Hello,

We sell children's ride-on cars online and need a new rear-wheel drive: a geared 12 V motor unit, 200,000 a year. It should use the 550-size brushed motor we already stock as a spare (66 W in and 45 W out at 13,000 rpm, 15,000 rpm free). We want 2.9 N m at the hub in steady driving and a top speed of 6 to 8 km/h on our 300 mm wheels.

The car's 12 mm axle carries the child and passes right through the unit. Our wheels are already tooled. They fit over a round hub 61 mm across and 14 mm deep, with six 10 mm round notches centred on its rim at 60 degrees. We will shape a slot in the body to your case to stop it turning; there are no other fixings. Please stay within 210 mm long, 105 mm wide, 130 mm deep over everything but the loose leads and plug, and 600 g. Our loom has a keyed two-pole connector for 7.8 mm blades. Leave a place for our name on the face.

The cars live outdoors, in damp, grit and sun, at 0 to 40 °C. Tyres usually slip at about 13 N m, but a wheel jammed against a kerb must not break the unit before the car's 7 A thermal breaker opens, even on a hot day. Children also flick straight into reverse. Our receiver can brake by shorting the motor, so tell us if you need that.

Cars travel by parcel and get dropped, about a metre in the carton. Parents push the wheels on at home, without tools. Most of our returns are dead motors, so a repairer should be able to change one with a single screwdriver and without opening the greased gears.

We know that yours is a moulding shop, that your toolroom can take on sliding cores in only one mould, and that assembly is one short line with no time for shimming or adjusting.

---

The motor gives 0.033 N m at 13,000 rpm. Its speed falls by 2,000 rpm from free running to that point, so at stall it gives 0.033 × 15,000 / 2,000 = 0.2475 N m. That factor of 7.5 shapes the design: steady driving is easy on the gears, and a blocked wheel is not.

At 8 km/h a 300 mm wheel turns at 141 rpm, so the reduction must be at least 106:1.

**Getting 119:1 past a through axle**

The axle fills the output centre, so the motor has to sit beside it. A worm would do the reduction in one step. At about 50% efficiency, though, it needs 2.9 / (0.033 × 0.5) = 176:1, and the car then tops out near 4.8 km/h.

Two spur stages at 90% each need 108:1. Split evenly, a 9-tooth pinion of module 1.75 drives a 94-tooth wheel 164 mm across, in a case that may be 105 mm wide. If I hold the last wheel to 95 mm, it gives 6:1. The first stage must then give 18:1, which is a 144 mm wheel even at module 0.8.

So it is three stages: 10:54, 10:45 and 9:44, together 118.8:1. Free speed is 15,000 / 118.8 = 126 rpm, or 7.1 km/h. Hub torque is 0.033 × 118.8 × 0.9³ = 2.86 N m at work and 21.4 N m at stall.

I put all four axes on one line, with the motor 106 mm from the axle. A folded train would be shorter, but the body slot must react the hub torque. At 106 mm a stall loads the slot with 21.4 / 0.106 = 202 N, and half the distance would double that.

The wheels alternate in height. The first wheel lies low, level with the output wheel, and the middle wheel lies above both. The middle wheel also tucks under the hub's flange, beside a 29 mm neck. If it had to stay outside the 71 mm flange, the case would grow by about 18 mm.

That neck is an undercut, so the output gear gets the one mould with slides. The alternative is a separate hub joined to the wheel. At the neck's 14.5 mm radius such a joint would carry 21.4 / 0.0145 = 1,480 N at stall, and it would be one more thing to assemble. I keep wheel, neck and hub in one moulding.

**Teeth against the kerb**

At stall the tooth forces are 62 N, 192 N and 619 N from motor to hub. Module and face width grow with them: 0.8 and 8 mm, 1.25 and 11 mm, 1.75 and 16 mm. On the output wheel, 619 / (16 × 1.75) is 22 MPa; with a form factor of 0.57 the root sees 39 MPa when one tooth carries everything. To get that factor I thin the pinion's teeth by 0.65 mm and thicken the wheel's by 0.4 mm. The pinion can afford it because it is steel.

Both steel pinions are sintered, which suits small toothed parts at this volume and needs no tooth cutting. The first gear is PA6, and the middle and output wheels are acetal. Every mesh therefore runs unlike materials: steel on nylon, nylon on acetal, steel on acetal. In the second and third stages the moulded teeth have draft, so each partner tapers the other way and the whole face bears.

The middle pinion is filled with oil and is its own bearing on an 8 mm pin. Its teeth run on into a toothed socket in the middle wheel, which keys the two together. The first gear runs greased on a 5 mm pin. Supported in base and cover, both pins see about 80 MPa in bending at stall.

The output gear runs directly on a post moulded into the base. The child's weight stays on the axle, so the gear loads the post with little but the mesh force: 658 N over 23 × 35.6 mm averages 0.8 MPa at stall. Its wear on the glass-filled post is to be tested. Rolling bearings would earn little here.

**Two shells and a motor that comes out**

Base and cover are PP-GF30, which ignores damp and is stiffer than plain PP; how well it holds the gear centres at a hot stall has to be worked out. Walls are 2.5 mm with 1 degree of draft, and both moulds open in a straight pull at the seam. The post would be a thick lump, so it is two thin tubes tied by four ribs, cored from both ends. Its bore is 12.55 mm at the mouths and 12.14 mm at the waist for the 12 mm axle.

Four 2.9 mm thread-forming screws close the case. The output wheel leaves only about 3.5 mm to the wall at the large end, so that screw goes in an outside ear. The motor covers the back of the tip screw, so that one is driven from the front. The other three go in from behind.

The motor's 13 mm boss centres it in a 13.15 mm hole. Its two M3 screws are driven from the gear side, and two 7.5 mm holes in the cover lie straight over them. The 7 mm washers are captive, so they come out with the screws; a magnetic screwdriver keeps both from falling among the gears. The 10 mm pinion tips pass through the boss hole, and the first wheel's teeth are chamfered on that side to let a new pinion in. The spare is a motor with pinion, capacitor, leads, splash guard and plug already on.

Left open, the two access holes would let grit fall in beside the motor pinion, so two soft plugs close them. They hang from one strap that lies on the cover's slope, so neither gets lost or sits askew, and the screwdriver lifts both.

The motor has two vents of 14 × 4.5 mm in its can and two smaller ones in its end, and bare they would take every splash. A rubber guard grips the can between the two pairs. Its skirt covers the can's vents and lets their air out toward the case, through a 2 mm gap round the motor that has twice their area. Its cap stands 7 mm behind the motor's end, and air comes in at the side where the leads go out. The leads also keep the guard from coming off. It is 45.4 mm across, and the car's body must leave it room to come out with the motor. Plugs and guard are TPE of about 90 Shore A, from one more mould without slides.

The two screws lie on one line, so a parcel drop could tip the 230 g motor across it. A collar 10 mm deep round the can limits that.

The leads are 1.5 mm². A stalled motor takes about 33 A, which is 22 A/mm² and warms them by roughly 2.5 K a second; the breaker opens within seconds. The plug is rated at 40 A. The leads must be tied to the car 100 to 180 mm from the motor, so that a pull does not reach the soldered tabs.

**On the line**

Press both pins into the base. Press the pinion on the motor shaft and solder on the capacitor and leads. Seat the motor from behind and drive its screws from inside. Grease the pins and post, and drop in the first gear. Press the middle wheel on its pinion. Start the output gear on the post, tuck the middle gear under its flange, and lower the two together. Grease the teeth, lower the cover and drive four screws. Thread the leads through the side of the splash guard and push it on the motor, press in the two hole plugs, and fit the plug to the leads. Each gear has 0.3 mm of float at either end, so nothing is shimmed.

**Against the brief**

- Speed: met, 7.1 km/h free and 6.2 at 13,000 rpm, within 6 to 8.
- Hub torque: 2.86 N m, which is 2.9 as rounded. It rests on 90% a stage, so it is to be tested.
- Size: met, 183 × 91 × 119 mm.
- Mass: not yet shown, an estimated 510 to 555 g against 600; to be weighed.
- Axle: not shown. The waist leaves 0.14 mm over a 12 mm axle, so both tolerances have to be worked out.
- Loom: two 7.8 mm blades as asked; the key is to be tried on the loom.
- Body slot: not shown. The case wall has to be worked out for the 202 N at stall.
- Wheel: to be tested on the tooled wheels. The hub has the size and notches asked for, and it narrows toward a chamfered mouth so that wheels push on by hand. But its lowest 2.8 mm lie inside the cover's ring, with 2.5 mm of room round them, so a wheel with a thicker collar engages only 11.2 mm.
- Name: met, a raised panel of 28 × 12 mm.
- Motor change: met, with one magnetic screwdriver and the case shut, once the wheel and the hole plugs are off and the leads are untied. The splash guard comes out with the motor. The spare must be stocked with its pinion, capacitor, leads, guard and plug fitted; a bare motor is not enough. The pinion's press needs a knurled shaft, which the buyer must confirm on the stocked motor.
- Tooling and assembly: met, slides in one mould only and no adjusting.
- Blocked wheel, cold: not shown, and to be tested. The simple tooth sum gives 39 MPa, but leaves out tip load and notch. The nylon pinion sees an estimated 40 MPa with the load at a tooth's tip, and moist nylon yields at 40 to 45 MPa. The post tilts under load and crowds the lower end of the output teeth. I estimate about 80 MPa in the root notch there, against some 87 MPa allowed as a short peak. Both margins are too thin for estimates, so the current limit below is needed cold too.
- Blocked wheel, hot: missed. With the load at a tooth's tip, the acetal wheels see an estimated 47 and 49 MPa, and acetal yields near 45 MPa at 60 °C. When the tyre slips at 13 N m, the load is only 60% of that. Before release, the car's receiver must therefore limit the motor's current to about 20 A (0.6 × 33), which brings the wheels down to about 30 MPa, but leaves 48 MPa in the output wheel's root notch (0.6 × 80) and 24 MPa in the nylon pinion (0.6 × 40). The notch is then still above the 45 MPa yield, so the post must be stiffened or the root rounded further, and hot nylon's yield looked up. The breaker then opens later, and the limit can't hold back a spinning rotor, so its shock has to be worked out, and the breaker's time, the motor's heat and the hot teeth have to be tested with a wheel jammed at full speed.
- Straight into reverse: not safe without help. It can nearly double the stall load and break teeth, so I take up the braking that the brief offers: the receiver must short the motor until it has stopped, and only then reverse it. Each braking can load the teeth to about 60% of stall before the tyre slips, so their fatigue has to be worked out.
- Damp, grit and sun: partly met. The lip and the flange keep coarse dirt out, and soft plugs close the two access holes, but there is no rubber seal round the case or the hub. The guard keeps straight splashes off the motor's vents, but they stay open to the air and its dust. Fine grit, the motor's heat behind the guard, and sun on the shells and the rubber, are to be tested. Before release the hub needs a seal and the shells a UV-stabilised grade; the model has neither.
- Carton drop: to be tested.

The unit has no cut-out of its own and relies on the car's 7 A breaker, and on the receiver to limit the current and to brake before reverse. The buyer has still to say whether the receiver can limit the current. The model doesn't include that limit or the braking.

design.py (build123d, millimetres) builds the pieces and their assembly, and ends with product, the parts list, where each made piece names the folder of its shop programs. Its other words: bodies: what moves as one, the first standing still; joins: how the copies of a body hold; joints: a tree, each at 0 in the pose drawn; couples: gears, screws, belts and cables; cables: drawn only; order: each copy with the way it comes from, and how far; show: about six seconds of the product at work; stands: false if it is held, hung or bolted down; mounted: what a wall, door or bench holds; part_of: the larger machine; yearly: how many are made in a year; spec: the ratings, loads, sizes and flows of such a product; drives: what moves each axis. Part 1 of 2:

FILE: design.py
"""Rear-wheel drive of a child's ride-on car: a 550-size motor and three spur stages in a moulded case."""

import math
from collections import namedtuple
from functools import cache

from build123d import *


# The case's pieces lie with the output axis on z, the back of the base on z = 0 and the motor toward -y.

# Gear train, greased. In modules: shift (plus on the pinion, minus on the wheel), the pinion's addendum,
# and the corner radius of the steel pinions' flat roots; the plastic gears' roots are one arc.
# In mm: the clearance under the tips, and how much the pinion's and the wheel's teeth are thinned for backlash.
# Root bending at stall, one tooth carrying: 25 and 24 MPa in the nylon first gear, 35 and 39 MPa in the acetal middle and output wheels.
Stage = namedtuple("Stage", "module pinion wheel shift addendum corner clearance thinned")
STAGE_1 = Stage(0.8, 10, 54, 0.45, 0.85, 0.3, 0.3, (0.14, 0.1))  # leaves room for the nylon wheel to swell
STAGE_2 = Stage(1.25, 10, 45, 0.4, 0.9, None, 0.35, (0.15, 0.12))
STAGE_3 = Stage(1.75, 9, 44, 0.45, 0.7, 0.38, 0.45, (0.65, -0.4))  # the steel pinion gives thickness to the plastic wheel
PRESSURE_ANGLE = 20
ROOT_ROUND = 0.3  # in modules
STAGES = (STAGE_1, STAGE_2, STAGE_3)
RATIO_1, RATIO_2, RATIO_3 = (stage.wheel / stage.pinion for stage in STAGES)
RATIO = RATIO_1 * RATIO_2 * RATIO_3
CENTRES_1, CENTRES_2, CENTRES_3 = (stage.module * (stage.pinion + stage.wheel) / 2 for stage in STAGES)
MIDDLE_Y = -CENTRES_3
FIRST_Y = MIDDLE_Y - CENTRES_2
MOTOR_Y = FIRST_Y - CENTRES_1

# Case
WALL = 2.5
DRAFT, BORE_DRAFT, FINE_DRAFT = 1, 0.75, 0.55  # walls; bores, the hub and the second stage's teeth; bosses, the third stage's teeth, and the post's bore and pockets
BIG_R, SMALL_R = 45.5, 23.5  # at the seam
SEAM, LIP_TOP = 11, 14
LIP_INSET, LIP_PLAY, LIP_RELIEF = 1.35, 0.15, 0.3  # the cover seats on seam and bosses, clear of the lip's top
END_FLOAT = 0.3  # at each end of a gear
FACE, RING_TOP, EAR_TOP, RECESS_FLOOR = 35.5, 42, 33, 20  # heights over the back
EDGE_R, INNER_EDGE_R = 1.5, 0.8
RING_PROUD = 0.1  # of the flanks that run into it
OPENING_D = 66
CREASE_Y, CREASE_R = -95.5, 5
SLOPE = 22
PANEL_W, PANEL_H, PANEL_Y, PANEL_RISE = 28, 12, -60, 0.6
CAP_RISE, CAP_CROWN, CAP_EDGE_R, CAP_BLEND = 1.9, 0.6, 1, 0.5
RING_BLEND = 1
ACCESS_D = 7.5  # passes a motor screw with its captive washer, so that the motor is changed with the case shut
RECESS_W, RECESS_FLARE = 11, 2
EAR_Y, EAR_R, EAR_ROOT_Y, EAR_ROOT_R = 49.5, 4, 42, 5.8
FLUTE_Y, FLUTE_W = 44, 4  # cores the ear from inside
LEAD_IN, ROOT_R, CORNER_R = 0.4, 0.8, 1.2
RIB, RIB_H = 1.5, 2.2
CROSS_RIBS_Y = (-58, -93)
BACK_RIB_H, BACK_RING_R, BACK_SPOKES = 4, 37, 8
CREASE_RIB_Z = 21
COLLAR_D, COLLAR_H, BOSS_HOLE_D = 36.1, 10, 13.15  # the motor's seat

# Case screws, thread-forming
CASE_SCREW_D, CASE_SCREW_L, CASE_HEAD_D = 2.9, 13, 5.5
PILOT_D, CLEAR_D, WELL_D = 2.55, 3.3, 6.2  # the pilot is 0.85 d half way along the thread, for a glass-filled resin
BOSS_D, WELL_BOSS_D = 6, 9.4
SCREW_SEAT = 3.5  # thickness under the heads on the back
TIP_SCREW_Y = -122.5
SIDE_X, SIDE_Y = 26, -70
SIDE_SCREWS = [(-SIDE_X, SIDE_Y), (SIDE_X, SIDE_Y)]

# Axle post: takes a ride-on car's 12 mm axle
POST_D, POST_WALL, POST_RIBS = 22.8, 1.3, 4
POST_TOP = RING_TOP - WALL - END_FLOAT
AXLE_BORE = 12.55  # at both mouths; 12.14 at the waist
POST_WEB = 2
LAND_D, LAND_TOP = 28.4, 3.3  # thrust land

# Pins: knurled into the base, and a slip fit in the cover, which lifts off them
FIRST_PIN_D, MIDDLE_PIN_D, PIN_L, PIN_Z = 5, 8, 39.5, -4
KNURL_L = 6
KNURL_OVER = 0.1  # the knurled foot over the ground shank
KNURL_GRIP = 0.04  # the knurl's mean diameter over its socket; its straight crests bite 0.25 and are left plain
PIN_SLIP, PIN_GAP = 0.12, 0.5  # in the cover's sockets, round the pin and over its end
SOCKET_FLOOR, SOCKET_WALL = 1.9, 1.6

# The gears' thrust faces run on the case's lands and bosses; their gates lie outside these, 1.1 or more clear of the case
GEAR_Z, GEAR_TOP = LAND_TOP + END_FLOAT, 31.9

# Motor pinion: the shaft's knurl drives it, so the press is light; its hoop stress is under 300 MPa.
MOTOR_PINION_Z, MOTOR_PINION_L = 5.2, 10
MOTOR_PINION_BORE = 3.16  # 0.01 under the knurl's mean diameter

# First gear
FIRST_Z, FIRST_WHEEL_W = 6, 8
FIRST_L = GEAR_TOP - FIRST_Z
FIRST_BORE, FIRST_HUB_D = 5.15, 9.2
DRUM_D, DRUM_H, DRUM_WALL = 17.5, 13.9, 2  # a hollow drum carries the pinion, and keeps its teeth short
STRAIGHT = 7.5  # the bore has no draft so far to each side of its middle
WEB, RIM = 2.5, 2.5
TOOTH_CHAMFER = 0.5

# Middle gear: the oil-filled sintered pinion is its bearing, and is pressed into a toothed socket of the wheel
MIDDLE_WHEEL_W = 11
MIDDLE_WHEEL_Z = GEAR_TOP - MIDDLE_WHEEL_W
MIDDLE_PINION_L, MIDDLE_PINION_BORE = 22.5, 8.05
MIDDLE_KEYED = GEAR_Z + MIDDLE_PINION_L - MIDDLE_WHEEL_Z  # the length of teeth in the socket
MIDDLE_GRIP = 0.04  # the teeth over their socket, all round
MIDDLE_HUB_D, MIDDLE_BOSS_D, MIDDLE_BORE = 24, 15.5, 8.3
HUB_FLUTE_R = 2.2  # flutes between the socket's teeth keep the hub's wall even

# Output gear; its hub takes the six-lobed coupling of a ride-on car's wheel
OUTPUT_WHEEL_W, OUTPUT_RIM, OUTPUT_WEB = 16, 3, 2.4
INNER_RIBS, OUTER_RIBS, OUTPUT_RIB, OUTPUT_RING_R, OUTPUT_RING = 11, 22, 1.4, 24, 2
JOURNAL_PLAY = 0.3
NECK_D, SLIDE_DRAFT = 29, 1.2
FLANGE_D = 71
HUB_FLOOR = POST_TOP - GEAR_Z
HUB_D, HUB_H, HUB_WALL = 61, 14, 2
NOTCHES, NOTCH_R = 6, 5
DISH_D, DISH_DEPTH, HUB_COLLAR_D, HUB_RIB = 43, 3, 27, 1.8
HUB_ANGLE = 7

# Motor: the RS-550 face, with a 13 mm boss and two M3 holes 25 mm apart
CAN_D, CAN_L, CAN_WALL = 35.8, 57, 1
MOTOR_BOSS_D, MOTOR_BOSS_H = 13, 4.5
MOTOR_PITCH, MOTOR_SCREW_D, MOTOR_SCREW_L, MOTOR_THREAD_L = 25, 3, 8, 4
PAD_D, PAD_TOP = 8, 4  # under the washers: the screws enter 3.5 of the 4 that the motor allows
MOTOR_SCREWS = [(-MOTOR_PITCH / 2, 0), (MOTOR_PITCH / 2, 0)]
MOTOR_HEAD_D, MOTOR_CLEAR_D = 5.6, 3.4
WASHER_D, WASHER_BORE, WASHER_T = 7, 2.8, 0.5  # the thread is rolled after the washer is on, and keeps it captive
SCREW_NECK_D, SCREW_NECK_L = 2.65, 1
SHAFT_D, SHAFT_OUT, SHAFT_L = 3.17, 13.2, 75
BUSH_D, BUSH_L, BUSH_BORE, REAR_BOSS_H = 8, 4, 3.2, 4
FLUX_RING_Z, FLUX_RING_L = -12, 24
MAGNET_Z, MAGNET_L, MAGNET_BORE, MAGNET_ARC = -7, 32, 24.4, 125
CORE_Z, CORE_L, CORE_D, CORE_HUB_D, POLES, POLE_W, SHOE = -9, 28, 23.4, 7, 3, 4, 2
COIL_FROM, COIL_TO, COIL_T = 4, 8, 3
FAN_Z, FAN_H, FAN_D, FAN_T, FAN_BLADES = -41, 4, 28, 1, 9
VENT_Z, VENT_W, VENT_H = -43.5, 14, 4.5
COMMUTATOR_D, COMMUTATOR_L, COMMUTATOR_GAP = 8, 9, 0.5
HOLDER_H, HOLDER_WALL, STAKES, STAKE_W = 8, 2, 4, 6
BRUSH_Z, BRUSH_W, BRUSH_L = -50.5, 4, 5
TAB_X, TAB_W, TAB_T, TAB_OUT = 12.5, 4.8, 0.5, 4.5
LUG_W, LUG_L = 3, 7
CAPACITOR_D, CAPACITOR_T, CAPACITOR_R, CAPACITOR_Y, LEG_D = 6, 2.4, 1, 10, 0.6

# Rubber pieces: the plugs of the access holes, and the splash guard over the motor's vents
RUBBER_GRIP = 0.1  # over the holes and under the can, all round
HOLE_PLUG_Z, HOLE_PLUG_WALL, HOLE_PLUG_CORE = 25, 1.6, 4.5  # the plugs' lower end, and the depth to which they are cored
STRAP_W, STRAP_T = 12, 1.5
GUARD_WALL = 1.6
GUARD_GAP, GUARD_PLAY, GUARD_SEAT = 3.2, 0.2, 0.6  # skirt and collar outside the can, and the shoulder that stops on its end
GUARD_MOUTH, GUARD_STEP, GUARD_BEAD, GUARD_FLOOR = -31, -47.5, -50.5, -64  # heights from the motor's face
GUARD_SIDE = 5  # the cap is open from here outward, where the leads leave

# Leads and plug
AXLE_HEIGHT = 240
LEAD_D, SLEEVE_D = 2.2, 5
RED_WAY = [(8, 110, -28), (-1.5, 94, -34)]  # x, z, and the lead's angle from plumb
BLACK_WAY = [(2, 108, 12), (-1.5, 94, -34)]
SLEEVE_WAY = [(-10.5, 81.5, -35), (-25, 56, -25), (-32, 34, -14), (-39, 14, -35)]
SHRINK_D, SHRINK_L, SOLDER_L = 3.4, 8, 3  # the sleeves at the motor's tabs, and the lap on a tab
PLUG_L, PLUG_W, PLUG_H, PLUG_R, PLUG_PITCH, PLUG_X = 30, 20, 12, 1, 9, -66
BLADE_W, BLADE_T, CONTACT_L, BARREL_D = 7.8, 0.8, 23, 3.6

# Ratings
MOTOR_RPM, WORK_RPM, MOTOR_TORQUE, STAGE_EFFICIENCY = 15000, 13000, 0.033, 0.9  # free speed; speed and N m at work
MOTOR_PEAK = MOTOR_TORQUE * MOTOR_RPM / (MOTOR_RPM - WORK_RPM)  # at stall

UP = (Align.CENTER, Align.CENTER, Align.MIN)
DOWN = (Align.CENTER, Align.CENTER, Align.MAX)


def level(z):
    return Plane.XY.offset(z)


def lean(height, angle=DRAFT):
    """How far a drafted wall moves in over its height."""
    return height * math.tan(math.radians(angle))


def polar(radius, angle):
    return radius * math.cos(angle), radius * math.sin(angle)


def teardrop(z, y1, r1, y2, r2):
    """Two circles on the y axis, the first above the second, and their common tangents."""
    tilt = math.asin((r1 - r2) / (y1 - y2))
    (xa, ya), (xb, yb) = polar(r1, -tilt), polar(r2, -tilt)
    with BuildSketch(level(z)) as outline:
        with BuildLine():
            ThreePointArc((xa, y1 + ya), (0, y1 + r1), (-xa, y1 + ya))
            Line((-xa, y1 + ya), (-xb, y2 + yb))
            ThreePointArc((-xb, y2 + yb), (0, y2 - r2), (xb, y2 + yb))
            Line((xb, y2 + yb), (xa, y1 + ya))
        make_face()
    return outline.sketch


def case_outline(z, inset=0):
    return teardrop(z, 0, BIG_R - inset, MOTOR_Y, SMALL_R - inset)


def ear_outline(z):
    return teardrop(z, EAR_Y, EAR_R, EAR_ROOT_Y, EAR_ROOT_R)


def tip_radius(stage, pinion=False):
    return stage.module * (stage.pinion / 2 + stage.shift + stage.addendum if pinion else stage.wheel / 2 - stage.shift + 1)


def root_radius(stage, pinion=False):
    """It clears the tips of the stage's other gear."""
    return stage.module * (stage.pinion + stage.wheel) / 2 - tip_radius(stage, not pinion) - stage.clearance


def gear_outline(z, stage, pinion=False, inset=0):
    """Involute teeth with round roots; one tooth points along +x. inset: the draft or grip, all round."""
    module = stage.module
    teeth, shift, thin = (stage.pinion, stage.shift, stage.thinned[0]) if pinion else (stage.wheel, -stage.shift, stage.thinned[1])
    pressure, pitch_r = math.radians(PRESSURE_ANGLE), module * teeth / 2
    base_r = pitch_r * math.cos(pressure)
    tip_r, root_r = tip_radius(stage, pinion) - inset, root_radius(stage, pinion) - inset
    foot_r = max(base_r, root_r + ROOT_ROUND * module)
    thickness = module * (math.pi / 2 + 2 * shift * math.tan(pressure)) - thin
    half = thickness / (2 * pitch_r) + math.tan(pressure) - pressure - inset / base_r
    first, last = (math.sqrt((r / base_r) ** 2 - 1) for r in (foot_r, tip_r))
    rolls = [math.sqrt(first**2 + (last**2 - first**2) * k / 6) for k in range(7)]
    flank = [(base_r * math.hypot(1, roll), half - roll + math.atan(roll)) for roll in rolls]
    step, foot = 2 * math.pi / teeth, flank[0][1]
    rising, falling = [polar(r, -a) for r, a in flank], [polar(r, a) for r, a in reversed(flank)]
    with BuildLine() as tooth:
        Spline(*rising)
        ThreePointArc(rising[-1], (tip_r, 0), falling[0])
        Spline(*falling)
        if pinion and stage.corner:
            # Radial flanks down to a flat root leave room for the corners of the wheel's tips
            corner_r = root_r / math.cos(step / 2 - foot)
            FilletPolyline(falling[-1], polar(corner_r, foot), polar(corner_r, step - foot), polar(foot_r, step - foot), radius=stage.corner * module + inset)
        else:
            ThreePointArc(falling[-1], polar(root_r, step / 2), polar(foot_r, step - foot))
    with BuildSketch(level(z)) as outline:
        add(Face(Wire([edge.rotate(Axis.Z, 360 * k / teeth) for k in range(teeth) for edge in tooth.edges()])))
    return outline.sketch


def section(points):
    """Half a section through the z axis, from (radius, z) corners; a third value rounds its corner."""
    with BuildSketch(Plane.XZ) as half:
        with BuildLine():
            Polyline(*[corner[:2] for corner in points], close=True)
        make_face()
        for r, z, rounding in (corner for corner in points if len(corner) > 2):
            fillet(half.vertices().sort_by_distance((r, z, 0))[0], rounding)
    return half.sketch


def socket(y, diameter, mouth, floor):
    """A pin's straight blind seat, with a lead-in."""
    way, r = math.copysign(1, floor - mouth), diameter / 2
    with BuildPart() as hole:
        revolve(section([(0, mouth), (r + LEAD_IN, mouth), (r, mouth + way * LEAD_IN), (r, floor), (0, floor)]), Axis.Z)
    return hole.part.moved(Location((0, y, 0)))


def pilot(x, y, mouth, floor):
    """The drafted blind hole of a thread-forming screw, with a lead-in."""
    way, r = math.copysign(1, floor - mouth), PILOT_D / 2
    with BuildPart() as hole:
        revolve(section([(0, mouth), (r + LEAD_IN, mouth), (r, mouth + way * LEAD_IN), (r - lean(abs(floor - mouth), FINE_DRAFT), floor), (0, floor)]), Axis.Z)
    return hole.part.moved(Location((x, y, 0)))


def circles_at(shape, z, radius=None):
    """The round edges at a height, or only those of one radius."""
    edges = shape.edges().filter_by(GeomType.CIRCLE).filter_by_position(Axis.Z, z - 0.01, z + 0.01)
    return [edge for edge in edges if radius is None or abs(edge.radius - radius) < 0.06]


def faces_at(shape, z):
    """The level faces at a height."""
    return shape.faces().filter_by(Plane.XY).filter_by_position(Axis.Z, z - 0.01, z + 0.01)


def side_bosses(z, diameter):
    """The two inner screw bosses, each run out into its flank."""
    with BuildSketch(level(z)) as bosses:
        with Locations((SIDE_X + diameter / 4, SIDE_Y)):
            SlotCenterToCenter(diameter / 2, diameter)
        mirror(about=Plane.YZ)
    return bosses.sketch


def recess_outline(z, width):
    with BuildSketch(level(z)) as outline:
        with Locations((0, TIP_SCREW_Y - RECESS_W / 2)):
            SlotCenterToCenter(RECESS_W, width, rotation=90)
    return outline.sketch


PINS = ((MIDDLE_Y, MIDDLE_PIN_D), (FIRST_Y, FIRST_PIN_D))
POST_WAIST = (POST_TOP - BACK_RIB_H) / 2


def base_room():
    """The inside of the base, less what stands on its floor."""
    with BuildPart() as room:
        extrude(case_outline(LIP_TOP, WALL), WALL - LIP_TOP, taper=DRAFT)
        fillet(room.edges().group_by(Axis.Z)[0], INNER_EDGE_R)
        extrude(side_bosses(WALL, WELL_BOSS_D), LIP_TOP - WALL, taper=FINE_DRAFT, mode=Mode.SUBTRACT)
        # Floor ribs round the first gear's socket
        with BuildSketch(level(WALL)):
            with Locations(*[(0, y) for y in (*CROSS_RIBS_Y, FIRST_Y)]):
                Rectangle(2 * BIG_R, RIB)
            with Locations((0, sum(CROSS_RIBS_Y) / 2)):
                Rectangle(RIB, CROSS_RIBS_Y[0] - CROSS_RIBS_Y[1])
        extrude(amount=RIB_H, mode=Mode.SUBTRACT)
        # Rib from the tip boss to the wall
        with BuildSketch(level(WALL)):
            with Locations((0, TIP_SCREW_Y)):
                Rectangle(RIB, RECESS_W, align=(Align.CENTER, Align.MAX))
        extrude(amount=SEAM - WALL, taper=FINE_DRAFT, mode=Mode.SUBTRACT)
    return room.part


def post_pockets(z, inset):
    """The four pockets between the post's two tubes; inset: how much wider the outer tube is there."""
    with BuildSketch(level(z)) as outline:
        Circle(POST_D / 2 - POST_WALL + inset)
        Circle(AXLE_BORE / 2 + POST_WALL, mode=Mode.SUBTRACT)
        with PolarLocations(POST_D / 4, POST_RIBS, 180 / POST_RIBS):
            Rectangle(POST_D / 2, POST_WALL, mode=Mode.SUBTRACT)
    return outline.sketch


@cache
def make_base():
    with BuildPart() as base:
        # Tray, lip and ear
        extrude(case_outline(SEAM), -SEAM, taper=DRAFT)
        fillet(base.edges().group_by(Axis.Z)[0], EDGE_R)
        extrude(case_outline(SEAM, LIP_INSET), LIP_TOP - SEAM, taper=DRAFT)
        chamfer(base.edges().group_by(Axis.Z)[-1], LEAD_IN)
        extrude(ear_outline(SEAM), -SCREW_SEAT, taper=DRAFT)
        add(base_room(), mode=Mode.SUBTRACT)

        # Axle post and thrust land
        foot_r = POST_D / 2 + lean(POST_TOP - LAND_TOP, BORE_DRAFT)
        back_r = POST_D / 2 + WALL / 2
        revolve(section([(0, -BACK_RIB_H), (back_r, -BACK_RIB_H), (back_r + lean(BACK_RIB_H), 0), (LAND_D / 2, 0), (LAND_D / 2, LAND_TOP), (foot_r, LAND_TOP, LEAD_IN),
                         (POST_D / 2, POST_TOP - LEAD_IN), (POST_D / 2 - LEAD_IN, POST_TOP), (0, POST_TOP)]), Axis.Z)

        # Ribs and motor collar on the back
        revolve(section([(BACK_RING_R - RIB / 2, 0), (BACK_RING_R + RIB / 2, 0), (BACK_RING_R + RIB / 2 - lean(BACK_RIB_H), -BACK_RIB_H),
                         (BACK_RING_R - RIB / 2 + lean(BACK_RIB_H), -BACK_RIB_H)]), Axis.Z)
        with BuildSketch():
            with PolarLocations(POST_D / 2, BACK_SPOKES):
                Rectangle(BACK_RING_R - POST_D / 2, RIB, align=(Align.MIN, Align.CENTER))
            with Locations((0, -POST_D / 2)):
                Rectangle(RIB, -MOTOR_Y - COLLAR_D / 2 - POST_D / 2 - WALL / 2, align=(Align.CENTER, Align.MAX))
        extrude(amount=-BACK_RIB_H, taper=DRAFT)
        with BuildSketch():
            with Locations((0, MOTOR_Y)):
                Circle(COLLAR_D / 2 + WALL)
        extrude(amount=-COLLAR_H, taper=DRAFT)
        with Locations((0, MOTOR_Y, 0)):
            Cone(COLLAR_D / 2 + lean(COLLAR_H), COLLAR_D / 2, COLLAR_H, align=DOWN, mode=Mode.SUBTRACT)
        chamfer(circles_at(base, -COLLAR_H, COLLAR_D / 2 + lean(COLLAR_H)), LEAD_IN)

        # Pin sockets
        for (y, diameter), top in zip(PINS, (LAND_TOP, FIRST_Z - END_FLOAT)):
            with BuildSketch():
                with Locations((0, y)):
                    Circle(diameter / 2 + WALL)
            extrude(amount=PIN_Z - SOCKET_FLOOR, taper=DRAFT)
            with Locations((0, y, WALL)):
                Cylinder(diameter / 2 + WALL, top - WALL, align=UP)
            add(socket(y, diameter + KNURL_OVER - KNURL_GRIP, top, PIN_Z), mode=Mode.SUBTRACT)

        # Boss of the tip screw
        with BuildSketch(level(WALL)):
            with Locations((0, TIP_SCREW_Y)):
                Circle(BOSS_D / 2 + lean(RECESS_FLOOR))
        extrude(amount=RECESS_FLOOR - 2 * WALL, taper=DRAFT)
        add(pilot(0, TIP_SCREW_Y, RECESS_FLOOR - WALL, SOCKET_FLOOR), mode=Mode.SUBTRACT)

        # Axle bore and pockets, drafted from both ends
        waist_r = AXLE_BORE / 2 - lean(POST_TOP - POST_WAIST, FINE_DRAFT)
        revolve(section([(0, -BACK_RIB_H), (AXLE_BORE / 2 + LEAD_IN, -BACK_RIB_H), (AXLE_BORE / 2, LEAD_IN - BACK_RIB_H), (waist_r, POST_WAIST),
                         (AXLE_BORE / 2, POST_TOP), (0, POST_TOP)]), Axis.Z, mode=Mode.SUBTRACT)
        depth = POST_TOP - POST_WAIST - POST_WEB / 2
        extrude(post_pockets(POST_TOP, 0), -depth, taper=FINE_DRAFT, mode=Mode.SUBTRACT)
        extrude(post_pockets(-BACK_RIB_H, lean(depth)), depth, taper=FINE_DRAFT, mode=Mode.SUBTRACT)

        # Holes and screw pads for the motor
        with Locations((0, MOTOR_Y, 0)):
            Cylinder(BOSS_HOLE_D / 2, WALL, align=UP, mode=Mode.SUBTRACT)
            with Locations(*MOTOR_SCREWS):
                Cylinder(PAD_D / 2, PAD_TOP, align=UP)
                Cylinder(MOTOR_CLEAR_D / 2, PAD_TOP, align=UP, mode=Mode.SUBTRACT)
        chamfer(circles_at(base, 0, BOSS_HOLE_D / 2), LEAD_IN)

        # Wells and holes for the screws from behind
        with Locations(*SIDE_SCREWS):
            Cone(WELL_D / 2 + lean(LIP_TOP - SCREW_SEAT), WELL_D / 2, LIP_TOP - SCREW_SEAT, align=UP, mode=Mode.SUBTRACT)
        with Locations(*SIDE_SCREWS, (0, EAR_Y)):
            Cylinder(CLEAR_D / 2, LIP_TOP, align=UP, mode=Mode.SUBTRACT)
    return base.part


def cover_form(inset, edge):
    """The cover's arm, slope and ring as one solid, inset from its outside."""
    top = FACE - inset
    crease_y = CREASE_Y + lean(inset, SLOPE / 2)
    with BuildPart() as arm:
        extrude(case_outline(SEAM, inset), top - SEAM, taper=DRAFT)
        split(bisect_by=Plane((0, crease_y, top), z_dir=(0, -lean(1, SLOPE), 1)), keep=Keep.BOTTOM)
        fillet(arm.edges().filter_by(Axis.X), CREASE_R - inset)
        crown = [face for face in arm.faces() if face.normal_at().Z > 0.5]
        rim = [e for face in crown for e in face.edges() if not (e.geom_type == GeomType.LINE and abs(e.tangent_at().X) > 0.99)]
        fillet(rim, edge)
    with BuildPart() as ring:
        with BuildSketch(level(SEAM)):
            Circle(BIG_R + RING_PROUD - inset)
        extrude(amount=RING_TOP - inset - SEAM, taper=DRAFT)
        fillet(ring.edges().group_by(Axis.Z)[-1], edge)
        add(arm.part)
    return ring.part


def cover_room():
    """The inside of the cover, less what hangs from its face."""
    with BuildPart() as room:
        add(cover_form(WALL, INNER_EDGE_R))
        # Rebate for the base's lip
        extrude(case_outline(SEAM, LIP_INSET - LIP_PLAY), LIP_TOP + LIP_RELIEF - SEAM, taper=DRAFT)
        # The tip screw's recess, and the inner screw bosses
        extrude(recess_outline(FACE, RECESS_W + 2 * WALL), RECESS_FLOOR - WALL - FACE, taper=DRAFT, mode=Mode.SUBTRACT)
        extrude(side_bosses(FACE, BOSS_D + 2 * lean(FACE - LIP_TOP, FINE_DRAFT)), LIP_TOP - FACE, taper=FINE_DRAFT, mode=Mode.SUBTRACT)
        # Bosses of the pin sockets, and a rib under the crease
        mouth = GEAR_TOP + END_FLOAT
        with BuildSketch(level(mouth)):
            for y, diameter in PINS:
                with Locations((0, y)):
                    Circle(diameter / 2 + SOCKET_WALL)
        extrude(amount=RING_TOP - mouth, taper=-DRAFT, mode=Mode.SUBTRACT)
        with BuildSketch(level(FACE)):
            with Locations((0, CROSS_RIBS_Y[1])):
                Rectangle(2 * BIG_R, RIB)
        extrude(amount=CREASE_RIB_Z - FACE, taper=FINE_DRAFT, mode=Mode.SUBTRACT)
        # Flute behind the ear
        with BuildSketch(level(SEAM)):
            with Locations((0, FLUTE_Y - FLUTE_W / 2)):
                SlotCenterToCenter(FLUTE_W, FLUTE_W, rotation=90)
        extrude(amount=EAR_TOP - WALL - SEAM, taper=DRAFT)
    return room.part


def cover_ear():
    with BuildPart() as ear:
        extrude(ear_outline(SEAM), EAR_TOP - SEAM, taper=FINE_DRAFT)
        fillet(ear.edges().group_by(Axis.Z)[-1], INNER_EDGE_R)
    return ear.part


def cover_cap(y, radius):
    """A crowned cap over a pin, blended into the face."""
    edge_z, under = FACE + CAP_RISE, FACE - WALL / 2
    with BuildPart() as cap:
        with BuildSketch(Plane.XZ) as half:
            with BuildLine():
                TangentArc((0, edge_z + CAP_CROWN), (radius - lean(CAP_RISE), edge_z), tangent=(1, 0))
                Polyline((radius - lean(CAP_RISE), edge_z), (radius, FACE), (radius + CAP_EDGE_R, FACE), (radius + CAP_EDGE_R, under), (0, under), (0, edge_z + CAP_CROWN))
            make_face()
            fillet(half.vertices().sort_by_distance((radius, edge_z, 0))[0], CAP_EDGE_R)
            fillet(half.vertices().sort_by_distance((radius, FACE, 0))[0], CAP_BLEND)
        revolve(axis=Axis.Z)
    return cap.part.moved(Location((0, y, 0)))


def ring_blend():
    """The blend at the foot of the raised ring, which runs out toward the flanks."""
    foot_r, top, under = BIG_R + RING_PROUD - lean(FACE - SEAM), FACE + 2 * RING_BLEND, FACE - WALL / 2
    with BuildPart() as blend:
        revolve(section([(foot_r - WALL, under), (foot_r + WALL, under), (foot_r + WALL, FACE), (foot_r, FACE, RING_BLEND),
                         (foot_r - lean(top - FACE), top), (foot_r - WALL, top)]), Axis.Z)
        extrude(case_outline(under, EDGE_R + WALL / 4), top - under, taper=DRAFT, mode=Mode.INTERSECT)
    return blend.part


def flared_recess(z):
    """The tip screw's recess, with round corners where it opens through the rim."""
    wider = lean(z - RECESS_FLOOR)
    with BuildSketch(level(z)) as outline:
        with Locations((0, TIP_SCREW_Y)):
            Rectangle(2 * RECESS_W, 2 * RECESS_W, align=(Align.CENTER, Align.MAX))
        with Locations((0, MOTOR_Y)):
            Circle(SMALL_R - wider, mode=Mode.SUBTRACT)
        add(recess_outline(0, RECESS_W + 2 * wider))
        corners = [outline.vertices().sort_by_distance((side * RECESS_W / 2, MOTOR_Y - SMALL_R, 0))[0] for side in (-1, 1)]
        fillet(corners, RECESS_FLARE)
    return outline.sketch


@cache
def make_cover():
    with BuildPart() as cover:
        add(cover_form(0, EDGE_R))
        add(cover_ear())
        add(ring_blend())

        # Caps over the pins, and the name panel
        for y, diameter in PINS:
            add(cover_cap(y, diameter / 2 + WALL))
        with BuildSketch(level(FACE)):
            with Locations((0, PANEL_Y)):
                RectangleRounded(PANEL_W, PANEL_H, EDGE_R)
        extrude(amount=PANEL_RISE, taper=45)
        add(cover_room(), mode=Mode.SUBTRACT)

        # Pin sockets
        for y, diameter in PINS:
            add(socket(y, diameter + PIN_SLIP, GEAR_TOP + END_FLOAT, PIN_Z + PIN_L + PIN_GAP), mode=Mode.SUBTRACT)

        # Opening for the hub, access holes over the motor screws, and the tip screw's recess
        with Locations((0, 0, RING_TOP)):
            Cylinder(OPENING_D / 2, WALL, align=DOWN, mode=Mode.SUBTRACT)
        fillet(circles_at(cover, RING_TOP, OPENING_D / 2), INNER_EDGE_R)
        with BuildSketch(level(RECESS_FLOOR)):
            with Locations((0, MOTOR_Y)):
                with Locations(*MOTOR_SCREWS):
                    Circle(ACCESS_D / 2)
        extrude(amount=FACE - RECESS_FLOOR, taper=-FINE_DRAFT, mode=Mode.SUBTRACT)
        loft([flared_recess(RECESS_FLOOR), flared_recess(FACE)], ruled=True, mode=Mode.SUBTRACT)
        fillet(faces_at(cover, RECESS_FLOOR).edges().sort_by(Axis.Y)[0], EDGE_R)
        with Locations((0, TIP_SCREW_Y, RECESS_FLOOR)):
            Cylinder(CLEAR_D / 2, WALL, align=DOWN, mode=Mode.SUBTRACT)

        # Pilot holes for the screws from behind
        for x, y in SIDE_SCREWS:
            add(pilot(x, y, LIP_TOP, FACE - WALL), mode=Mode.SUBTRACT)
        add(pilot(0, EAR_Y, SEAM, EAR_TOP - WALL), mode=Mode.SUBTRACT)
    return cover.part


def hub_outline(z, inset):
    with BuildSketch(level(z)) as outline:
        Circle(HUB_D / 2 - inset)
        with PolarLocations(HUB_D / 2, NOTCHES):
            Circle(NOTCH_R + inset, mode=Mode.SUBTRACT)
        fillet(outline.vertices(), CORNER_R)
    return outline.sketch


def sector(z, inner, outer, count, rib, inset):
    """One of count pockets that lie between two radii and between radial ribs."""
    with BuildSketch(level(z)) as outline:
        Circle(outer - inset)
        Circle(inner + inset, mode=Mode.SUBTRACT)
        with PolarLocations(outer, count):
            Rectangle(2 * outer - inner, rib + 2 * inset, mode=Mode.SUBTRACT)
        fillet(outline.vertices(), CORNER_R)
    return outline.sketch.faces().sort_by_distance((*polar(outer, math.pi / count), z))[0]


def pocket(mouth, floor):
    """The room between two outlines, with round corners at its floor."""
    with BuildPart() as room:
        loft([mouth, floor], ruled=True)
        fillet(faces_at(room, floor.center().Z).edges(), ROOT_R)
    return room.part


def sector_pocket(mouth, floor, *sizes):
    return pocket(sector(mouth, *sizes, 0), sector(floor, *sizes, lean(abs(floor - mouth))))


# The output wheel and its pinion taper against each other, this much to each side of the face's middle, so that their whole flanks bear
FLANK_LEAN = lean(OUTPUT_WHEEL_W / 2, FINE_DRAFT)
MIDDLE_PINION_ROWS = [(0, -FLANK_LEAN), (OUTPUT_WHEEL_W, FLANK_LEAN), (MIDDLE_PINION_L, FLANK_LEAN)]  # height, inset


@cache
def make_output_gear():
    wheel_top, dish_floor = OUTPUT_WHEEL_W, HUB_FLOOR - DISH_DEPTH
    rim_r, neck_r, dish_r, flange_r = root_radius(STAGE_3) - LEAD_IN, NECK_D / 2, DISH_D / 2, FLANGE_D / 2
    bore_r = (POST_D + JOURNAL_PLAY) / 2
    foot_r = bore_r + lean(HUB_FLOOR, BORE_DRAFT)
    with BuildPart() as gear:
        # Wheel, ribbed from below under every second tooth gap
        loft([gear_outline(0, STAGE_3, inset=FLANK_LEAN), gear_outline(wheel_top, STAGE_3, inset=-FLANK_LEAN)], ruled=True)
        for inner, outer, ribs in ((neck_r, OUTPUT_RING_R - OUTPUT_RING / 2, INNER_RIBS), (OUTPUT_RING_R + OUTPUT_RING / 2, root_radius(STAGE_3) - OUTPUT_RIM, OUTER_RIBS)):
            room = sector_pocket(0, wheel_top - OUTPUT_WEB, inner, outer, ribs, OUTPUT_RIB)
            with PolarLocations(0, ribs, 180 / STAGE_3.wheel):
                add(room, mode=Mode.SUBTRACT)

        # Neck, dish and flange, whose faces open outward for the mould's slides
        revolve(section([(0, wheel_top), (rim_r, wheel_top), (neck_r, wheel_top + lean(rim_r - neck_r, SLIDE_DRAFT), ROOT_R),
                         (neck_r, dish_floor - WALL - lean(dish_r - neck_r, SLIDE_DRAFT), ROOT_R), (dish_r + WALL / 2, dish_floor - WALL, ROOT_R),
                         (dish_r + WALL, HUB_FLOOR - WALL - lean(flange_r - dish_r, SLIDE_DRAFT), ROOT_R), (flange_r, HUB_FLOOR - WALL),
                         (flange_r, HUB_FLOOR), (0, HUB_FLOOR)]), Axis.Z)

        # Cup with six notches
        slant = lean(HUB_H, BORE_DRAFT)
        loft([hub_outline(HUB_FLOOR, 0), hub_outline(HUB_FLOOR + HUB_H, slant)], ruled=True)
        add(pocket(hub_outline(HUB_FLOOR + HUB_H, HUB_WALL), hub_outline(HUB_FLOOR, HUB_WALL + slant)), mode=Mode.SUBTRACT)
        chamfer(faces_at(gear, HUB_FLOOR + HUB_H).edges(), LEAD_IN)

        # Sunk middle, between the collar and six ribs
        room = sector_pocket(HUB_FLOOR, dish_floor, HUB_COLLAR_D / 2, dish_r, NOTCHES, HUB_RIB)
        with PolarLocations(0, NOTCHES):
            add(room, mode=Mode.SUBTRACT)

        # Journal, tapered as the post is
        revolve(section([(0, 0), (foot_r + LEAD_IN, 0), (foot_r, LEAD_IN), (bore_r, HUB_FLOOR), (0, HUB_FLOOR)]), Axis.Z, mode=Mode.SUBTRACT)
    return gear.part


def dish(inner, outer, mouth, floor, draft=3 * DRAFT):
    """Half the section of a ring pocket in a wheel's face."""
    slant = lean(abs(floor - mouth), draft)
    return section([(inner, mouth), (outer, mouth), (outer - slant, floor, ROOT_R), (inner + slant, floor, ROOT_R)])


def tooth_lead_in(radius, end, way):
    """Half the section of the chamfer on the teeth's ends; way: 1 if the teeth lie above that end."""
    size = TOOTH_CHAMFER
    return section([(radius - 2 * size, end - way * size), (radius + size, end - way * size), (radius + size, end + way * 2 * size)])


def bore(diameter, length):
    """Half the section of a moulded bore: straight in the middle, drafted to a lead-in at each end."""
    r, run = diameter / 2, length / 2 - STRAIGHT
    wide = r + lean(run - LEAD_IN, BORE_DRAFT)
    half = [(0, 0), (wide + LEAD_IN, 0), (wide, LEAD_IN), (r, run)]
    return section(half + [(radius, length - z) for radius, z in reversed(half)])


@cache
def make_first_gear():
    mesh_z, web_z = FIRST_L - MIDDLE_WHEEL_W / 2, (FIRST_WHEEL_W - WEB) / 2
    rim_r, drum_r = root_radius(STAGE_1) - RIM, DRUM_D / 2
    with BuildPart() as gear:
        # Wheel, with its web in the middle
        extrude(gear_outline(0, STAGE_1), FIRST_WHEEL_W)
        revolve(tooth_lead_in(tip_radius(STAGE_1), 0, 1), Axis.Z, mode=Mode.SUBTRACT)
        revolve(dish(drum_r, rim_r, 0, web_z), Axis.Z, mode=Mode.SUBTRACT)
        revolve(dish(FIRST_BORE / 4, rim_r, FIRST_WHEEL_W, web_z + WEB), Axis.Z, mode=Mode.SUBTRACT)
        # Drum, cored from below
        revolve(section([(0, web_z + WEB), (drum_r, web_z + WEB), (drum_r - lean(DRUM_H - web_z - WEB), DRUM_H), (0, DRUM_H)]), Axis.Z)
        revolve(dish(FIRST_HUB_D / 2, drum_r - DRUM_WALL, 0, DRUM_H - WEB, BORE_DRAFT), Axis.Z, mode=Mode.SUBTRACT)
        # The pinion's draft opposes the middle wheel's, so that their flanks lie together
        loft([gear_outline(z, STAGE_2, True, lean(z - mesh_z, BORE_DRAFT)) for z in (DRUM_H, FIRST_L)], ruled=True)
        revolve(tooth_lead_in(tip_radius(STAGE_2, True), FIRST_L, -1), Axis.Z, mode=Mode.SUBTRACT)
        revolve(bore(FIRST_BORE, FIRST_L), Axis.Z, mode=Mode.SUBTRACT)
    return gear.part


@cache
def make_middle_wheel():
    web_top, rim_r, tight = MIDDLE_KEYED + WEB, root_radius(STAGE_2) - RIM, FLANK_LEAN + MIDDLE_GRIP
    with BuildPart() as wheel:
        loft([gear_outline(z, STAGE_2, inset=lean(MIDDLE_WHEEL_W / 2 - z, BORE_DRAFT)) for z in (0, MIDDLE_WHEEL_W)], ruled=True)
        revolve(tooth_lead_in(tip_radius(STAGE_2), 0, 1), Axis.Z, mode=Mode.SUBTRACT)
        revolve(dish(MIDDLE_HUB_D / 2, rim_r, 0, MIDDLE_KEYED), Axis.Z, mode=Mode.SUBTRACT)
        revolve(dish(MIDDLE_BOSS_D / 2, rim_r, MIDDLE_WHEEL_W, web_top), Axis.Z, mode=Mode.SUBTRACT)
        with PolarLocations(MIDDLE_HUB_D / 2, STAGE_3.pinion, 180 / STAGE_3.pinion):
            Cone(HUB_FLUTE_R, HUB_FLUTE_R - lean(MIDDLE_KEYED), MIDDLE_KEYED, align=UP, mode=Mode.SUBTRACT)
        # Toothed socket, with a lead-in
        loft([gear_outline(z, STAGE_3, True, inset) for z, inset in ((0, tight - LEAD_IN), (TOOTH_CHAMFER, tight), (MIDDLE_KEYED, tight))], ruled=True, mode=Mode.SUBTRACT)
        Cylinder(MIDDLE_BORE / 2, MIDDLE_WHEEL_W, align=UP, mode=Mode.SUBTRACT)
    return wheel.part


@cache
def make_middle_pinion():
    with BuildPart() as pinion:
        # Tapered where it meets the output wheel, and straight where it enters the socket
        loft([gear_outline(z, STAGE_3, True, inset) for z, inset in MIDDLE_PINION_ROWS], ruled=True)
        Cylinder(MIDDLE_PINION_BORE / 2, MIDDLE_PINION_L, align=UP, mode=Mode.SUBTRACT)
        chamfer(circles_at(pinion, 0, MIDDLE_PINION_BORE / 2), LEAD_IN)
    return pinion.part


@cache
def make_motor_pinion():
    with BuildPart() as pinion:
        extrude(gear_outline(0, STAGE_1, True), MOTOR_PINION_L)
        Cylinder(MOTOR_PINION_BORE / 2, MOTOR_PINION_L, align=UP, mode=Mode.SUBTRACT)
        chamfer(circles_at(pinion, 0, MOTOR_PINION_BORE / 2), LEAD_IN)
    return pinion.part


def gear_pin(diameter):
    """A ground pin with a knurled foot and a lead-in at each end."""
    with BuildPart() as pin:
        Cylinder((diameter + KNURL_OVER) / 2, KNURL_L, align=UP)
        Cylinder(diameter / 2, PIN_L, align=UP)
        chamfer(circles_at(pin, 0) + circles_at(pin, PIN_L), LEAD_IN)
    return pin.part


def make_middle_pin():
    return gear_pin(MIDDLE_PIN_D)


def make_first_pin():
    return gear_pin(FIRST_PIN_D)


def make_hole_plug():
    """Two soft plugs for the access holes, on one strap that lies on the cover's slope."""
    height = FACE - HOLE_PLUG_Z
    foot_r = ACCESS_D / 2 + lean(HOLE_PLUG_Z - RECESS_FLOOR, FINE_DRAFT) + RUBBER_GRIP
    core_r = foot_r - HOLE_PLUG_WALL
    feet = [(x, MOTOR_Y, HOLE_PLUG_Z) for x, _ in MOTOR_SCREWS]
    slope = Plane((0, MOTOR_Y, FACE - lean(CREASE_Y - MOTOR_Y, SLOPE)), x_dir=(1, 0, 0), z_dir=(0, -lean(1, SLOPE), 1))
    with BuildPart() as plug:
        # Plugs, tapered as the holes are and cut off along the slope
        with Locations(*feet):
            Cone(foot_r, foot_r + lean(height, FINE_DRAFT), height, align=UP)
        with BuildSketch(slope):
            Rectangle(2 * BIG_R, 2 * BIG_R)
        extrude(amount=height, mode=Mode.SUBTRACT)
        # Strap
        with BuildSketch(slope):
            SlotCenterToCenter(MOTOR_PITCH, STRAP_W)
        extrude(amount=STRAP_T)
        with Locations(*feet):
            Cone(core_r, core_r - lean(HOLE_PLUG_CORE), HOLE_PLUG_CORE, align=UP, mode=Mode.SUBTRACT)
        chamfer(circles_at(plug, HOLE_PLUG_Z, foot_r), LEAD_IN)
    return plug.part


# The bought motor: its face is on z = 0, and its shaft points to +z
CAN_BORE = CAN_D - 2 * CAN_WALL
BELL_Z = CAN_WALL - CAN_L
TABS = [(-TAB_X, 0), (TAB_X, 0)]


def make_motor_can():
    with BuildPart() as can:
        Cylinder(CAN_D / 2, CAN_L, align=DOWN)
        Cylinder(MOTOR_BOSS_D / 2, MOTOR_BOSS_H, align=UP)
        fillet(circles_at(can, 0, CAN_D / 2) + circles_at(can, MOTOR_BOSS_H), CAN_WALL)
        with Locations((0, 0, -CAN_WALL)):
            Cylinder(CAN_BORE / 2, CAN_L, align=DOWN, mode=Mode.SUBTRACT)
            Cylinder(BUSH_D / 2, BUSH_L, align=UP, mode=Mode.SUBTRACT)
        Cylinder(SHAFT_D / 2 + CAN_WALL, MOTOR_BOSS_H, align=UP, mode=Mode.SUBTRACT)
        with Locations(*MOTOR_SCREWS):
            Cylinder(MOTOR_SCREW_D / 2 + CAN_WALL, MOTOR_THREAD_L, align=DOWN)
            Cylinder(MOTOR_SCREW_D / 2, MOTOR_THREAD_L, align=DOWN, mode=Mode.SUBTRACT)
        # Vent slots over the fan, and notches for the end bell
        with BuildSketch(Plane.YZ):
            with Locations((0, VENT_Z)):
                SlotOverall(VENT_W, VENT_H)
        extrude(amount=CAN_D, both=True, mode=Mode.SUBTRACT)
        with BuildSketch(level(BELL_Z)):
            with PolarLocations(CAN_D / 2, STAKES, 180 / STAKES):
                Rectangle(STAKE_W, STAKE_W)
        extrude(amount=-CAN_WALL, mode=Mode.SUBTRACT)
    return can.part


def make_motor_flux_ring():
    with BuildPart() as ring:
        with BuildSketch(level(FLUX_RING_Z)):
            Circle(CAN_D / 2 + CAN_WALL)
            Circle(CAN_D / 2, mode=Mode.SUBTRACT)
            # The slit lies over a magnet's middle, where no flux runs round the can
            Rectangle(CAN_D, VENT_H, align=(Align.MIN, Align.CENTER), mode=Mode.SUBTRACT)
        extrude(amount=-FLUX_RING_L)
    return ring.part


def make_motor_magnet():
    with BuildPart() as magnet:
        revolve(section([(MAGNET_BORE / 2, MAGNET_Z), (CAN_BORE / 2, MAGNET_Z), (CAN_BORE / 2, MAGNET_Z - MAGNET_L), (MAGNET_BORE / 2, MAGNET_Z - MAGNET_L)]), Axis.Z, MAGNET_ARC)
    return magnet.part


def make_motor_bush():
    with BuildPart() as bush:
        Cylinder(BUSH_D / 2, BUSH_L, align=UP)
        Cylinder(BUSH_BORE / 2, BUSH_L, align=UP, mode=Mode.SUBTRACT)
    return bush.part


def make_motor_end_bell():
    with BuildPart() as bell:
        with BuildSketch(level(BELL_Z)):
            with PolarLocations(CAN_D / 2, STAKES, 180 / STAKES):
                Rectangle(STAKE_W, STAKE_W)
            Circle(CAN_D / 2, mode=Mode.INTERSECT)
            Circle(CAN_BORE / 2)
            with Locations(*TABS):
                Rectangle(LUG_W, LUG_L, mode=Mode.SUBTRACT)
            with PolarLocations(TAB_X, 2, 90):
                SlotOverall(LUG_L, LUG_W, rotation=90, mode=Mode.SUBTRACT)
        extrude(amount=-CAN_WALL)
        with Locations((0, 0, -CAN_L)):
            Cylinder(BUSH_D / 2 + CAN_WALL, REAR_BOSS_H, align=DOWN)
        fillet(circles_at(bell, -CAN_L - REAR_BOSS_H), CAN_WALL)
        with Locations((0, 0, BELL_Z)):
            Cylinder(BUSH_D / 2, BUSH_L, align=DOWN, mode=Mode.SUBTRACT)
            Cylinder(SHAFT_D / 2 + CAN_WALL, 2 * BUSH_L, align=DOWN, mode=Mode.SUBTRACT)
    return bell.part


def make_motor_brush_holder():
    with BuildPart() as holder:
        with BuildSketch(level(BELL_Z)):
            Circle(CAN_BORE / 2)
            Circle(CAN_BORE / 2 - HOLDER_WALL, mode=Mode.SUBTRACT)
        extrude(amount=HOLDER_H)
        with BuildSketch(level(BELL_Z)):
            with PolarLocations(TAB_X + LUG_W / 4, 2):
                Rectangle(1.5 * LUG_W + CAN_WALL, LUG_L)
        extrude(amount=HOLDER_WALL)
        with BuildSketch(level(BELL_Z)):
            with Locations(*TABS):
                Rectangle(LUG_W, LUG_L)
        extrude(amount=-2 * CAN_WALL)
        with Locations((0, 0, BELL_Z)):
            with Locations(*TABS):
                Box(TAB_T, TAB_W, 2 * HOLDER_H, mode=Mode.SUBTRACT)
    return holder.part


def make_motor_terminal():  # the tab and its spring arm
    with BuildPart() as terminal:
        with Locations((TAB_X, 0, -CAN_L - TAB_OUT)):
            Box(TAB_T, TAB_W, CAN_L + TAB_OUT + BRUSH_Z + BRUSH_W / 2, align=UP)
        with BuildSketch(level(BRUSH_Z)):
            with BuildLine():
                back = COMMUTATOR_D / 2 + BRUSH_L + TAB_T / 2
                FilletPolyline((TAB_X, 0), (TAB_X, LUG_L), (back, LUG_L), (back, -BRUSH_W / 2), radius=2 * TAB_T)
            trace(line_width=TAB_T)
        extrude(amount=BRUSH_W / 2, both=True)
    return terminal.part


def make_motor_brush():
    with BuildPart() as brush:
        with BuildSketch(level(BRUSH_Z)):
            Rectangle(COMMUTATOR_D / 2 + BRUSH_L, BRUSH_W, align=(Align.MIN, Align.CENTER))
            Circle(COMMUTATOR_D / 2, mode=Mode.SUBTRACT)
        extrude(amount=BRUSH_W / 2, both=True)
    return brush.part


def make_motor_rotor():  # shaft and laminated core
    with BuildPart() as rotor:
        with Locations((0, 0, SHAFT_OUT)):
            Cylinder(SHAFT_D / 2, SHAFT_L, align=DOWN)
        chamfer(rotor.edges().filter_by(GeomType.CIRCLE), LEAD_IN)
        with BuildSketch(level(CORE_Z)):
            Circle(CORE_D / 2)
            Circle(CORE_D / 2 - SHOE, mode=Mode.SUBTRACT)
            with PolarLocations(CORE_D / 2, POLES, 180 / POLES):
                Rectangle(3 * SHOE, SHOE, mode=Mode.SUBTRACT)
            Circle(CORE_HUB_D / 2)
            with PolarLocations(CORE_D / 4, POLES):
                Rectangle(CORE_D / 2 - SHOE, POLE_W)
        extrude(amount=-CORE_L)
    return rotor.part


def make_motor_coil():
    with BuildPart() as coil:
        with BuildSketch(Plane.YZ.offset(COIL_FROM)):
            with Locations((0, CORE_Z - CORE_L / 2)):
                RectangleRounded(POLE_W + 2 * COIL_T, CORE_L + 2 * COIL_T, COIL_T)
                Rectangle(POLE_W, CORE_L, mode=Mode.SUBTRACT)
        extrude(amount=COIL_TO - COIL_FROM)
    return coil.part


def make_motor_fan():
    with BuildPart() as fan:
        with Locations((0, 0, FAN_Z)):
            Cylinder(FAN_D / 2, FAN_T, align=DOWN)
            Cylinder(COMMUTATOR_D / 2, FAN_H, align=DOWN)
            with PolarLocations(FAN_D / 2 - FAN_H, FAN_BLADES):
                Box(1.5 * FAN_H, FAN_T, FAN_H, align=DOWN)
            Cylinder(SHAFT_D / 2, FAN_H, align=DOWN, mode=Mode.SUBTRACT)
    return fan.part


def make_motor_commutator():
    with BuildPart() as commutator:
        with BuildSketch(level(FAN_Z - FAN_H)):
            Circle(COMMUTATOR_D / 2)
            Circle(SHAFT_D / 2, mode=Mode.SUBTRACT)
            with PolarLocations(COMMUTATOR_D / 2, POLES):
                Rectangle(COMMUTATOR_D / 4, COMMUTATOR_GAP, mode=Mode.SUBTRACT)
        extrude(amount=-COMMUTATOR_L)
    return commutator.part


def make_capacitor():  # a disc with a leg to each tab
    leg_x = TAB_X - TAB_T / 2 - LEG_D / 2
    with BuildPart() as capacitor:
        with Locations((0, CAPACITOR_Y, 0)):
            Cylinder(CAPACITOR_D / 2, CAPACITOR_T)
        fillet(capacitor.edges().filter_by(GeomType.CIRCLE), CAPACITOR_R)
        with BuildLine() as legs:
            FilletPolyline((-leg_x, 0), (-leg_x, CAPACITOR_Y), (leg_x, CAPACITOR_Y), (leg_x, 0), radius=CAPACITOR_T)
        with BuildSketch(Plane.XZ):
            with Locations((-leg_x, 0)):
                Circle(LEG_D / 2)
        sweep(path=legs.line)
    return capacitor.part


def make_splash_guard():
    """A collar on the can, a skirt over the can's vents, and a cap behind the end bell."""
    can_r, step, back = CAN_D / 2, GUARD_STEP - GUARD_WALL, GUARD_FLOOR - GUARD_WALL
    collar_r, skirt_r, seat_r, grip_r = can_r + GUARD_PLAY, can_r + GUARD_GAP, can_r - GUARD_SEAT, can_r - RUBBER_GRIP
    with BuildPart() as guard:
        revolve(section([(0, back), (collar_r + GUARD_WALL - lean(step - back), back, INNER_EDGE_R), (collar_r + GUARD_WALL, step),
                         (skirt_r + GUARD_WALL - lean(GUARD_MOUTH - step), step, INNER_EDGE_R), (skirt_r + GUARD_WALL, GUARD_MOUTH),
                         (skirt_r, GUARD_MOUTH), (skirt_r - lean(GUARD_MOUTH - GUARD_STEP), GUARD_STEP), (collar_r, GUARD_STEP),
                         (collar_r, GUARD_BEAD + 1), (grip_r, GUARD_BEAD + 0.5), (grip_r, GUARD_BEAD - 0.5), (collar_r, GUARD_BEAD - 1),
                         (collar_r, -CAN_L), (seat_r, -CAN_L), (seat_r - lean(-CAN_L - GUARD_FLOOR), GUARD_FLOOR), (0, GUARD_FLOOR)]), Axis.Z)
        # Open side for the leads and the air, cut from behind so that the mould needs no slide
        with BuildSketch(level(BELL_Z)):
            with Locations((0, -GUARD_SIDE)):
                Rectangle(CAN_L, CAN_L, align=(Align.CENTER, Align.MAX))
            Circle(CAN_BORE / 2, mode=Mode.SUBTRACT)
        extrude(amount=-CAN_L, mode=Mode.SUBTRACT)
    return guard.part


# The bought plug: the leads enter at z = 0, and its nose points to +z
POLES_AT = [(-PLUG_PITCH / 2, 0), (PLUG_PITCH / 2, 0)]


def make_plug():
    with BuildPart() as plug:
        with BuildSketch():
            RectangleRounded(PLUG_W, PLUG_H, PLUG_R)
        extrude(amount=PLUG_L)
        chamfer(plug.edges().group_by(Axis.Z)[-1], LEAD_IN)
        # Key rib and latch ramp
        with BuildSketch(Plane.YZ):
            Polygon((PLUG_H / 2, PLUG_L / 2), (PLUG_H / 2 + RIB, PLUG_L / 2), (PLUG_H / 2, 0.75 * PLUG_L), align=None)
        extrude(amount=RIB, both=True)
        with Locations((PLUG_PITCH / 2, PLUG_H / 2, PLUG_L / 3)):
            Box(RIB, RIB, PLUG_L / 2, align=UP)
        with Locations(*POLES_AT):
            Cylinder(BARREL_D / 2, PLUG_L, align=UP, mode=Mode.SUBTRACT)
            with Locations((0, 0, PLUG_L / 3)):
                Box(PLUG_PITCH - 2 * PLUG_R, BLADE_W + BLADE_T, PLUG_L, align=UP, mode=Mode.SUBTRACT)
    return plug.part


def make_plug_contact():  # a crimp barrel and a 7.8 mm blade
    with BuildPart() as contact:
        Cylinder(BARREL_D / 2, PLUG_L / 3 + BLADE_T, align=UP)
        with Locations((0, 0, PLUG_L / 3)):
            Box(BLADE_T, BLADE_W, CONTACT_L - PLUG_L / 3, align=UP)
        Cylinder(LEAD_D / 2, PLUG_L / 4, align=UP, mode=Mode.SUBTRACT)
    return contact.part


def pan_screw(diameter, length, head, nose, tip):
    """A pan head on z = 0 with a cross recess, and a plain shank that narrows to its tip over the nose."""
    height = 0.8 * diameter
    with BuildPart() as screw:
        revolve(section([(0, -length), (tip / 2, -length), (diameter / 2, nose - length), (diameter / 2, 0), (head / 2, 0), (head / 2, height), (0, height)]), Axis.Z)
        fillet(circles_at(screw, height), height / 2)
        with BuildSketch(level(height)):
            Rectangle(diameter, diameter / 4)
            Rectangle(diameter / 4, diameter)
        extrude(amount=-height / 2, taper=10, mode=Mode.SUBTRACT)
    return screw.part


def make_case_screw():
    return pan_screw(CASE_SCREW_D, CASE_SCREW_L, CASE_HEAD_D, nose=2.3, tip=0.6)


def make_motor_screw():
    with BuildPart() as screw:
        add(pan_screw(MOTOR_SCREW_D, MOTOR_SCREW_L, MOTOR_HEAD_D, nose=0.35, tip=2.3))
        # The plain neck on which the washer is captive
        with BuildSketch():
            Circle(MOTOR_HEAD_D / 2)
            Circle(SCREW_NECK_D / 2, mode=Mode.SUBTRACT)
        extrude(amount=-SCREW_NECK_L, mode=Mode.SUBTRACT)
    return screw.part


def make_spring_washer():
    with BuildPart() as washer:
        Cylinder(WASHER_D / 2, WASHER_T, align=UP)
        Cylinder(WASHER_BORE / 2, WASHER_T, align=UP, mode=Mode.SUBTRACT)
    return washer.part


def meshed(wheel_angle, stage):
    """The angle at which a pinion meshes with the wheel above it."""
    return (90 + 180 / stage.pinion - (wheel_angle - 270) * stage.wheel / stage.pinion) % 360


MIDDLE_ANGLE = meshed(HUB_ANGLE, STAGE_3)
FIRST_ANGLE = meshed(MIDDLE_ANGLE, STAGE_2)
ROTOR_ANGLE = meshed(FIRST_ANGLE, STAGE_1)


def point(x, y, z):
    """A point of the case, with the axle level and the hub toward -y."""
    return [x, -z, AXLE_HEIGHT + y]


def place(x=0, y=0, z=0, turn=0, flip=False):
    return Location(point(x, y, z), (270 if flip else 90, 0, turn))

LEAD_Y = CAN_L + TAB_OUT - SOLDER_L / 2
PLUG_AT = Location(Plane((PLUG_X, LEAD_Y, PLUG_H / 2), x_dir=(0, -1, 0), z_dir=(-1, 0, 0)))

if __name__ == "__main__":
    motor, rotor = place(y=MOTOR_Y), place(y=MOTOR_Y, turn=ROTOR_ANGLE)
    magnet, bush, terminal, brush, coil = make_motor_magnet(), make_motor_bush(), make_motor_terminal(), make_motor_brush(), make_motor_coil()
    case_screw, motor_screw, washer, contact = make_case_screw(), make_motor_screw(), make_spring_washer(), make_plug_contact()
    assembly = Compound(children=[
        place() * make_base(),  # Base-1
        place() * make_cover(),  # Cover-1
        place(z=GEAR_Z, turn=HUB_ANGLE) * make_output_gear(),  # Output gear-1
        place(0, MIDDLE_Y, MIDDLE_WHEEL_Z, MIDDLE_ANGLE) * make_middle_wheel(),  # Middle wheel-1
        place(0, MIDDLE_Y, GEAR_Z, MIDDLE_ANGLE) * make_middle_pinion(),  # Middle pinion-1
        place(0, FIRST_Y, FIRST_Z, FIRST_ANGLE) * make_first_gear(),  # First gear-1
        place(0, MOTOR_Y, MOTOR_PINION_Z, ROTOR_ANGLE) * make_motor_pinion(),  # Motor pinion-1
        place(0, MIDDLE_Y, PIN_Z) * make_middle_pin(),  # Middle pin-1
        place(0, FIRST_Y, PIN_Z) * make_first_pin(),  # First pin-1
        place() * make_hole_plug(),  # Hole plug-1
        motor * make_splash_guard(),  # Splash guard-1
        motor * make_motor_can(),  # Motor can-1
        motor * make_motor_flux_ring(),  # Motor flux ring-1
        *[motor * Rot(0, 0, turn - MAGNET_ARC / 2) * magnet for turn in (0, 180)],  # Motor magnet
        *[motor * Pos(0, 0, z) * bush for z in (-CAN_WALL, BELL_Z - BUSH_L)],  # Motor bush
        motor * make_motor_end_bell(),  # Motor end bell-1
        motor * make_motor_brush_holder(),  # Motor brush holder-1
        *[motor * Rot(0, 0, turn) * terminal for turn in (0, 180)],  # Motor terminal
        *[motor * Rot(0, 0, turn) * brush for turn in (0, 180)],  # Motor brush
        rotor * make_motor_rotor(),  # Motor rotor-1
        *[rotor * Rot(0, 0, 360 * k / POLES) * coil for k in range(POLES)],  # Motor coil
        rotor * make_motor_fan(),  # Motor fan-1
        rotor * make_motor_commutator(),  # Motor commutator-1
        motor * Pos(0, 0, -CAN_L - CAPACITOR_T) * make_capacitor(),  # Capacitor-1
        *[place(x, MOTOR_Y, PAD_TOP) * washer for x, _ in MOTOR_SCREWS],  # Spring washer
        *[place(x, MOTOR_Y, PAD_TOP + WASHER_T) * motor_screw for x, _ in MOTOR_SCREWS],  # Motor screw
        place(0, TIP_SCREW_Y, RECESS_FLOOR) * case_screw,  # Case screw-1
        place(0, EAR_Y, SEAM - SCREW_SEAT, flip=True) * case_screw,  # Case screw-2
        *[place(x, y, LIP_TOP - SCREW_SEAT, flip=True) * case_screw for x, y in SIDE_SCREWS],  # Case screw
        PLUG_AT * make_plug(),  # Plug-1
        *[PLUG_AT * Pos(x, y) * contact for x, y in POLES_AT],  # Plug contact
    ])

MOTOR = "RS-550 brushed DC motor 12 V 45 W 15000 rpm, knurled shaft"
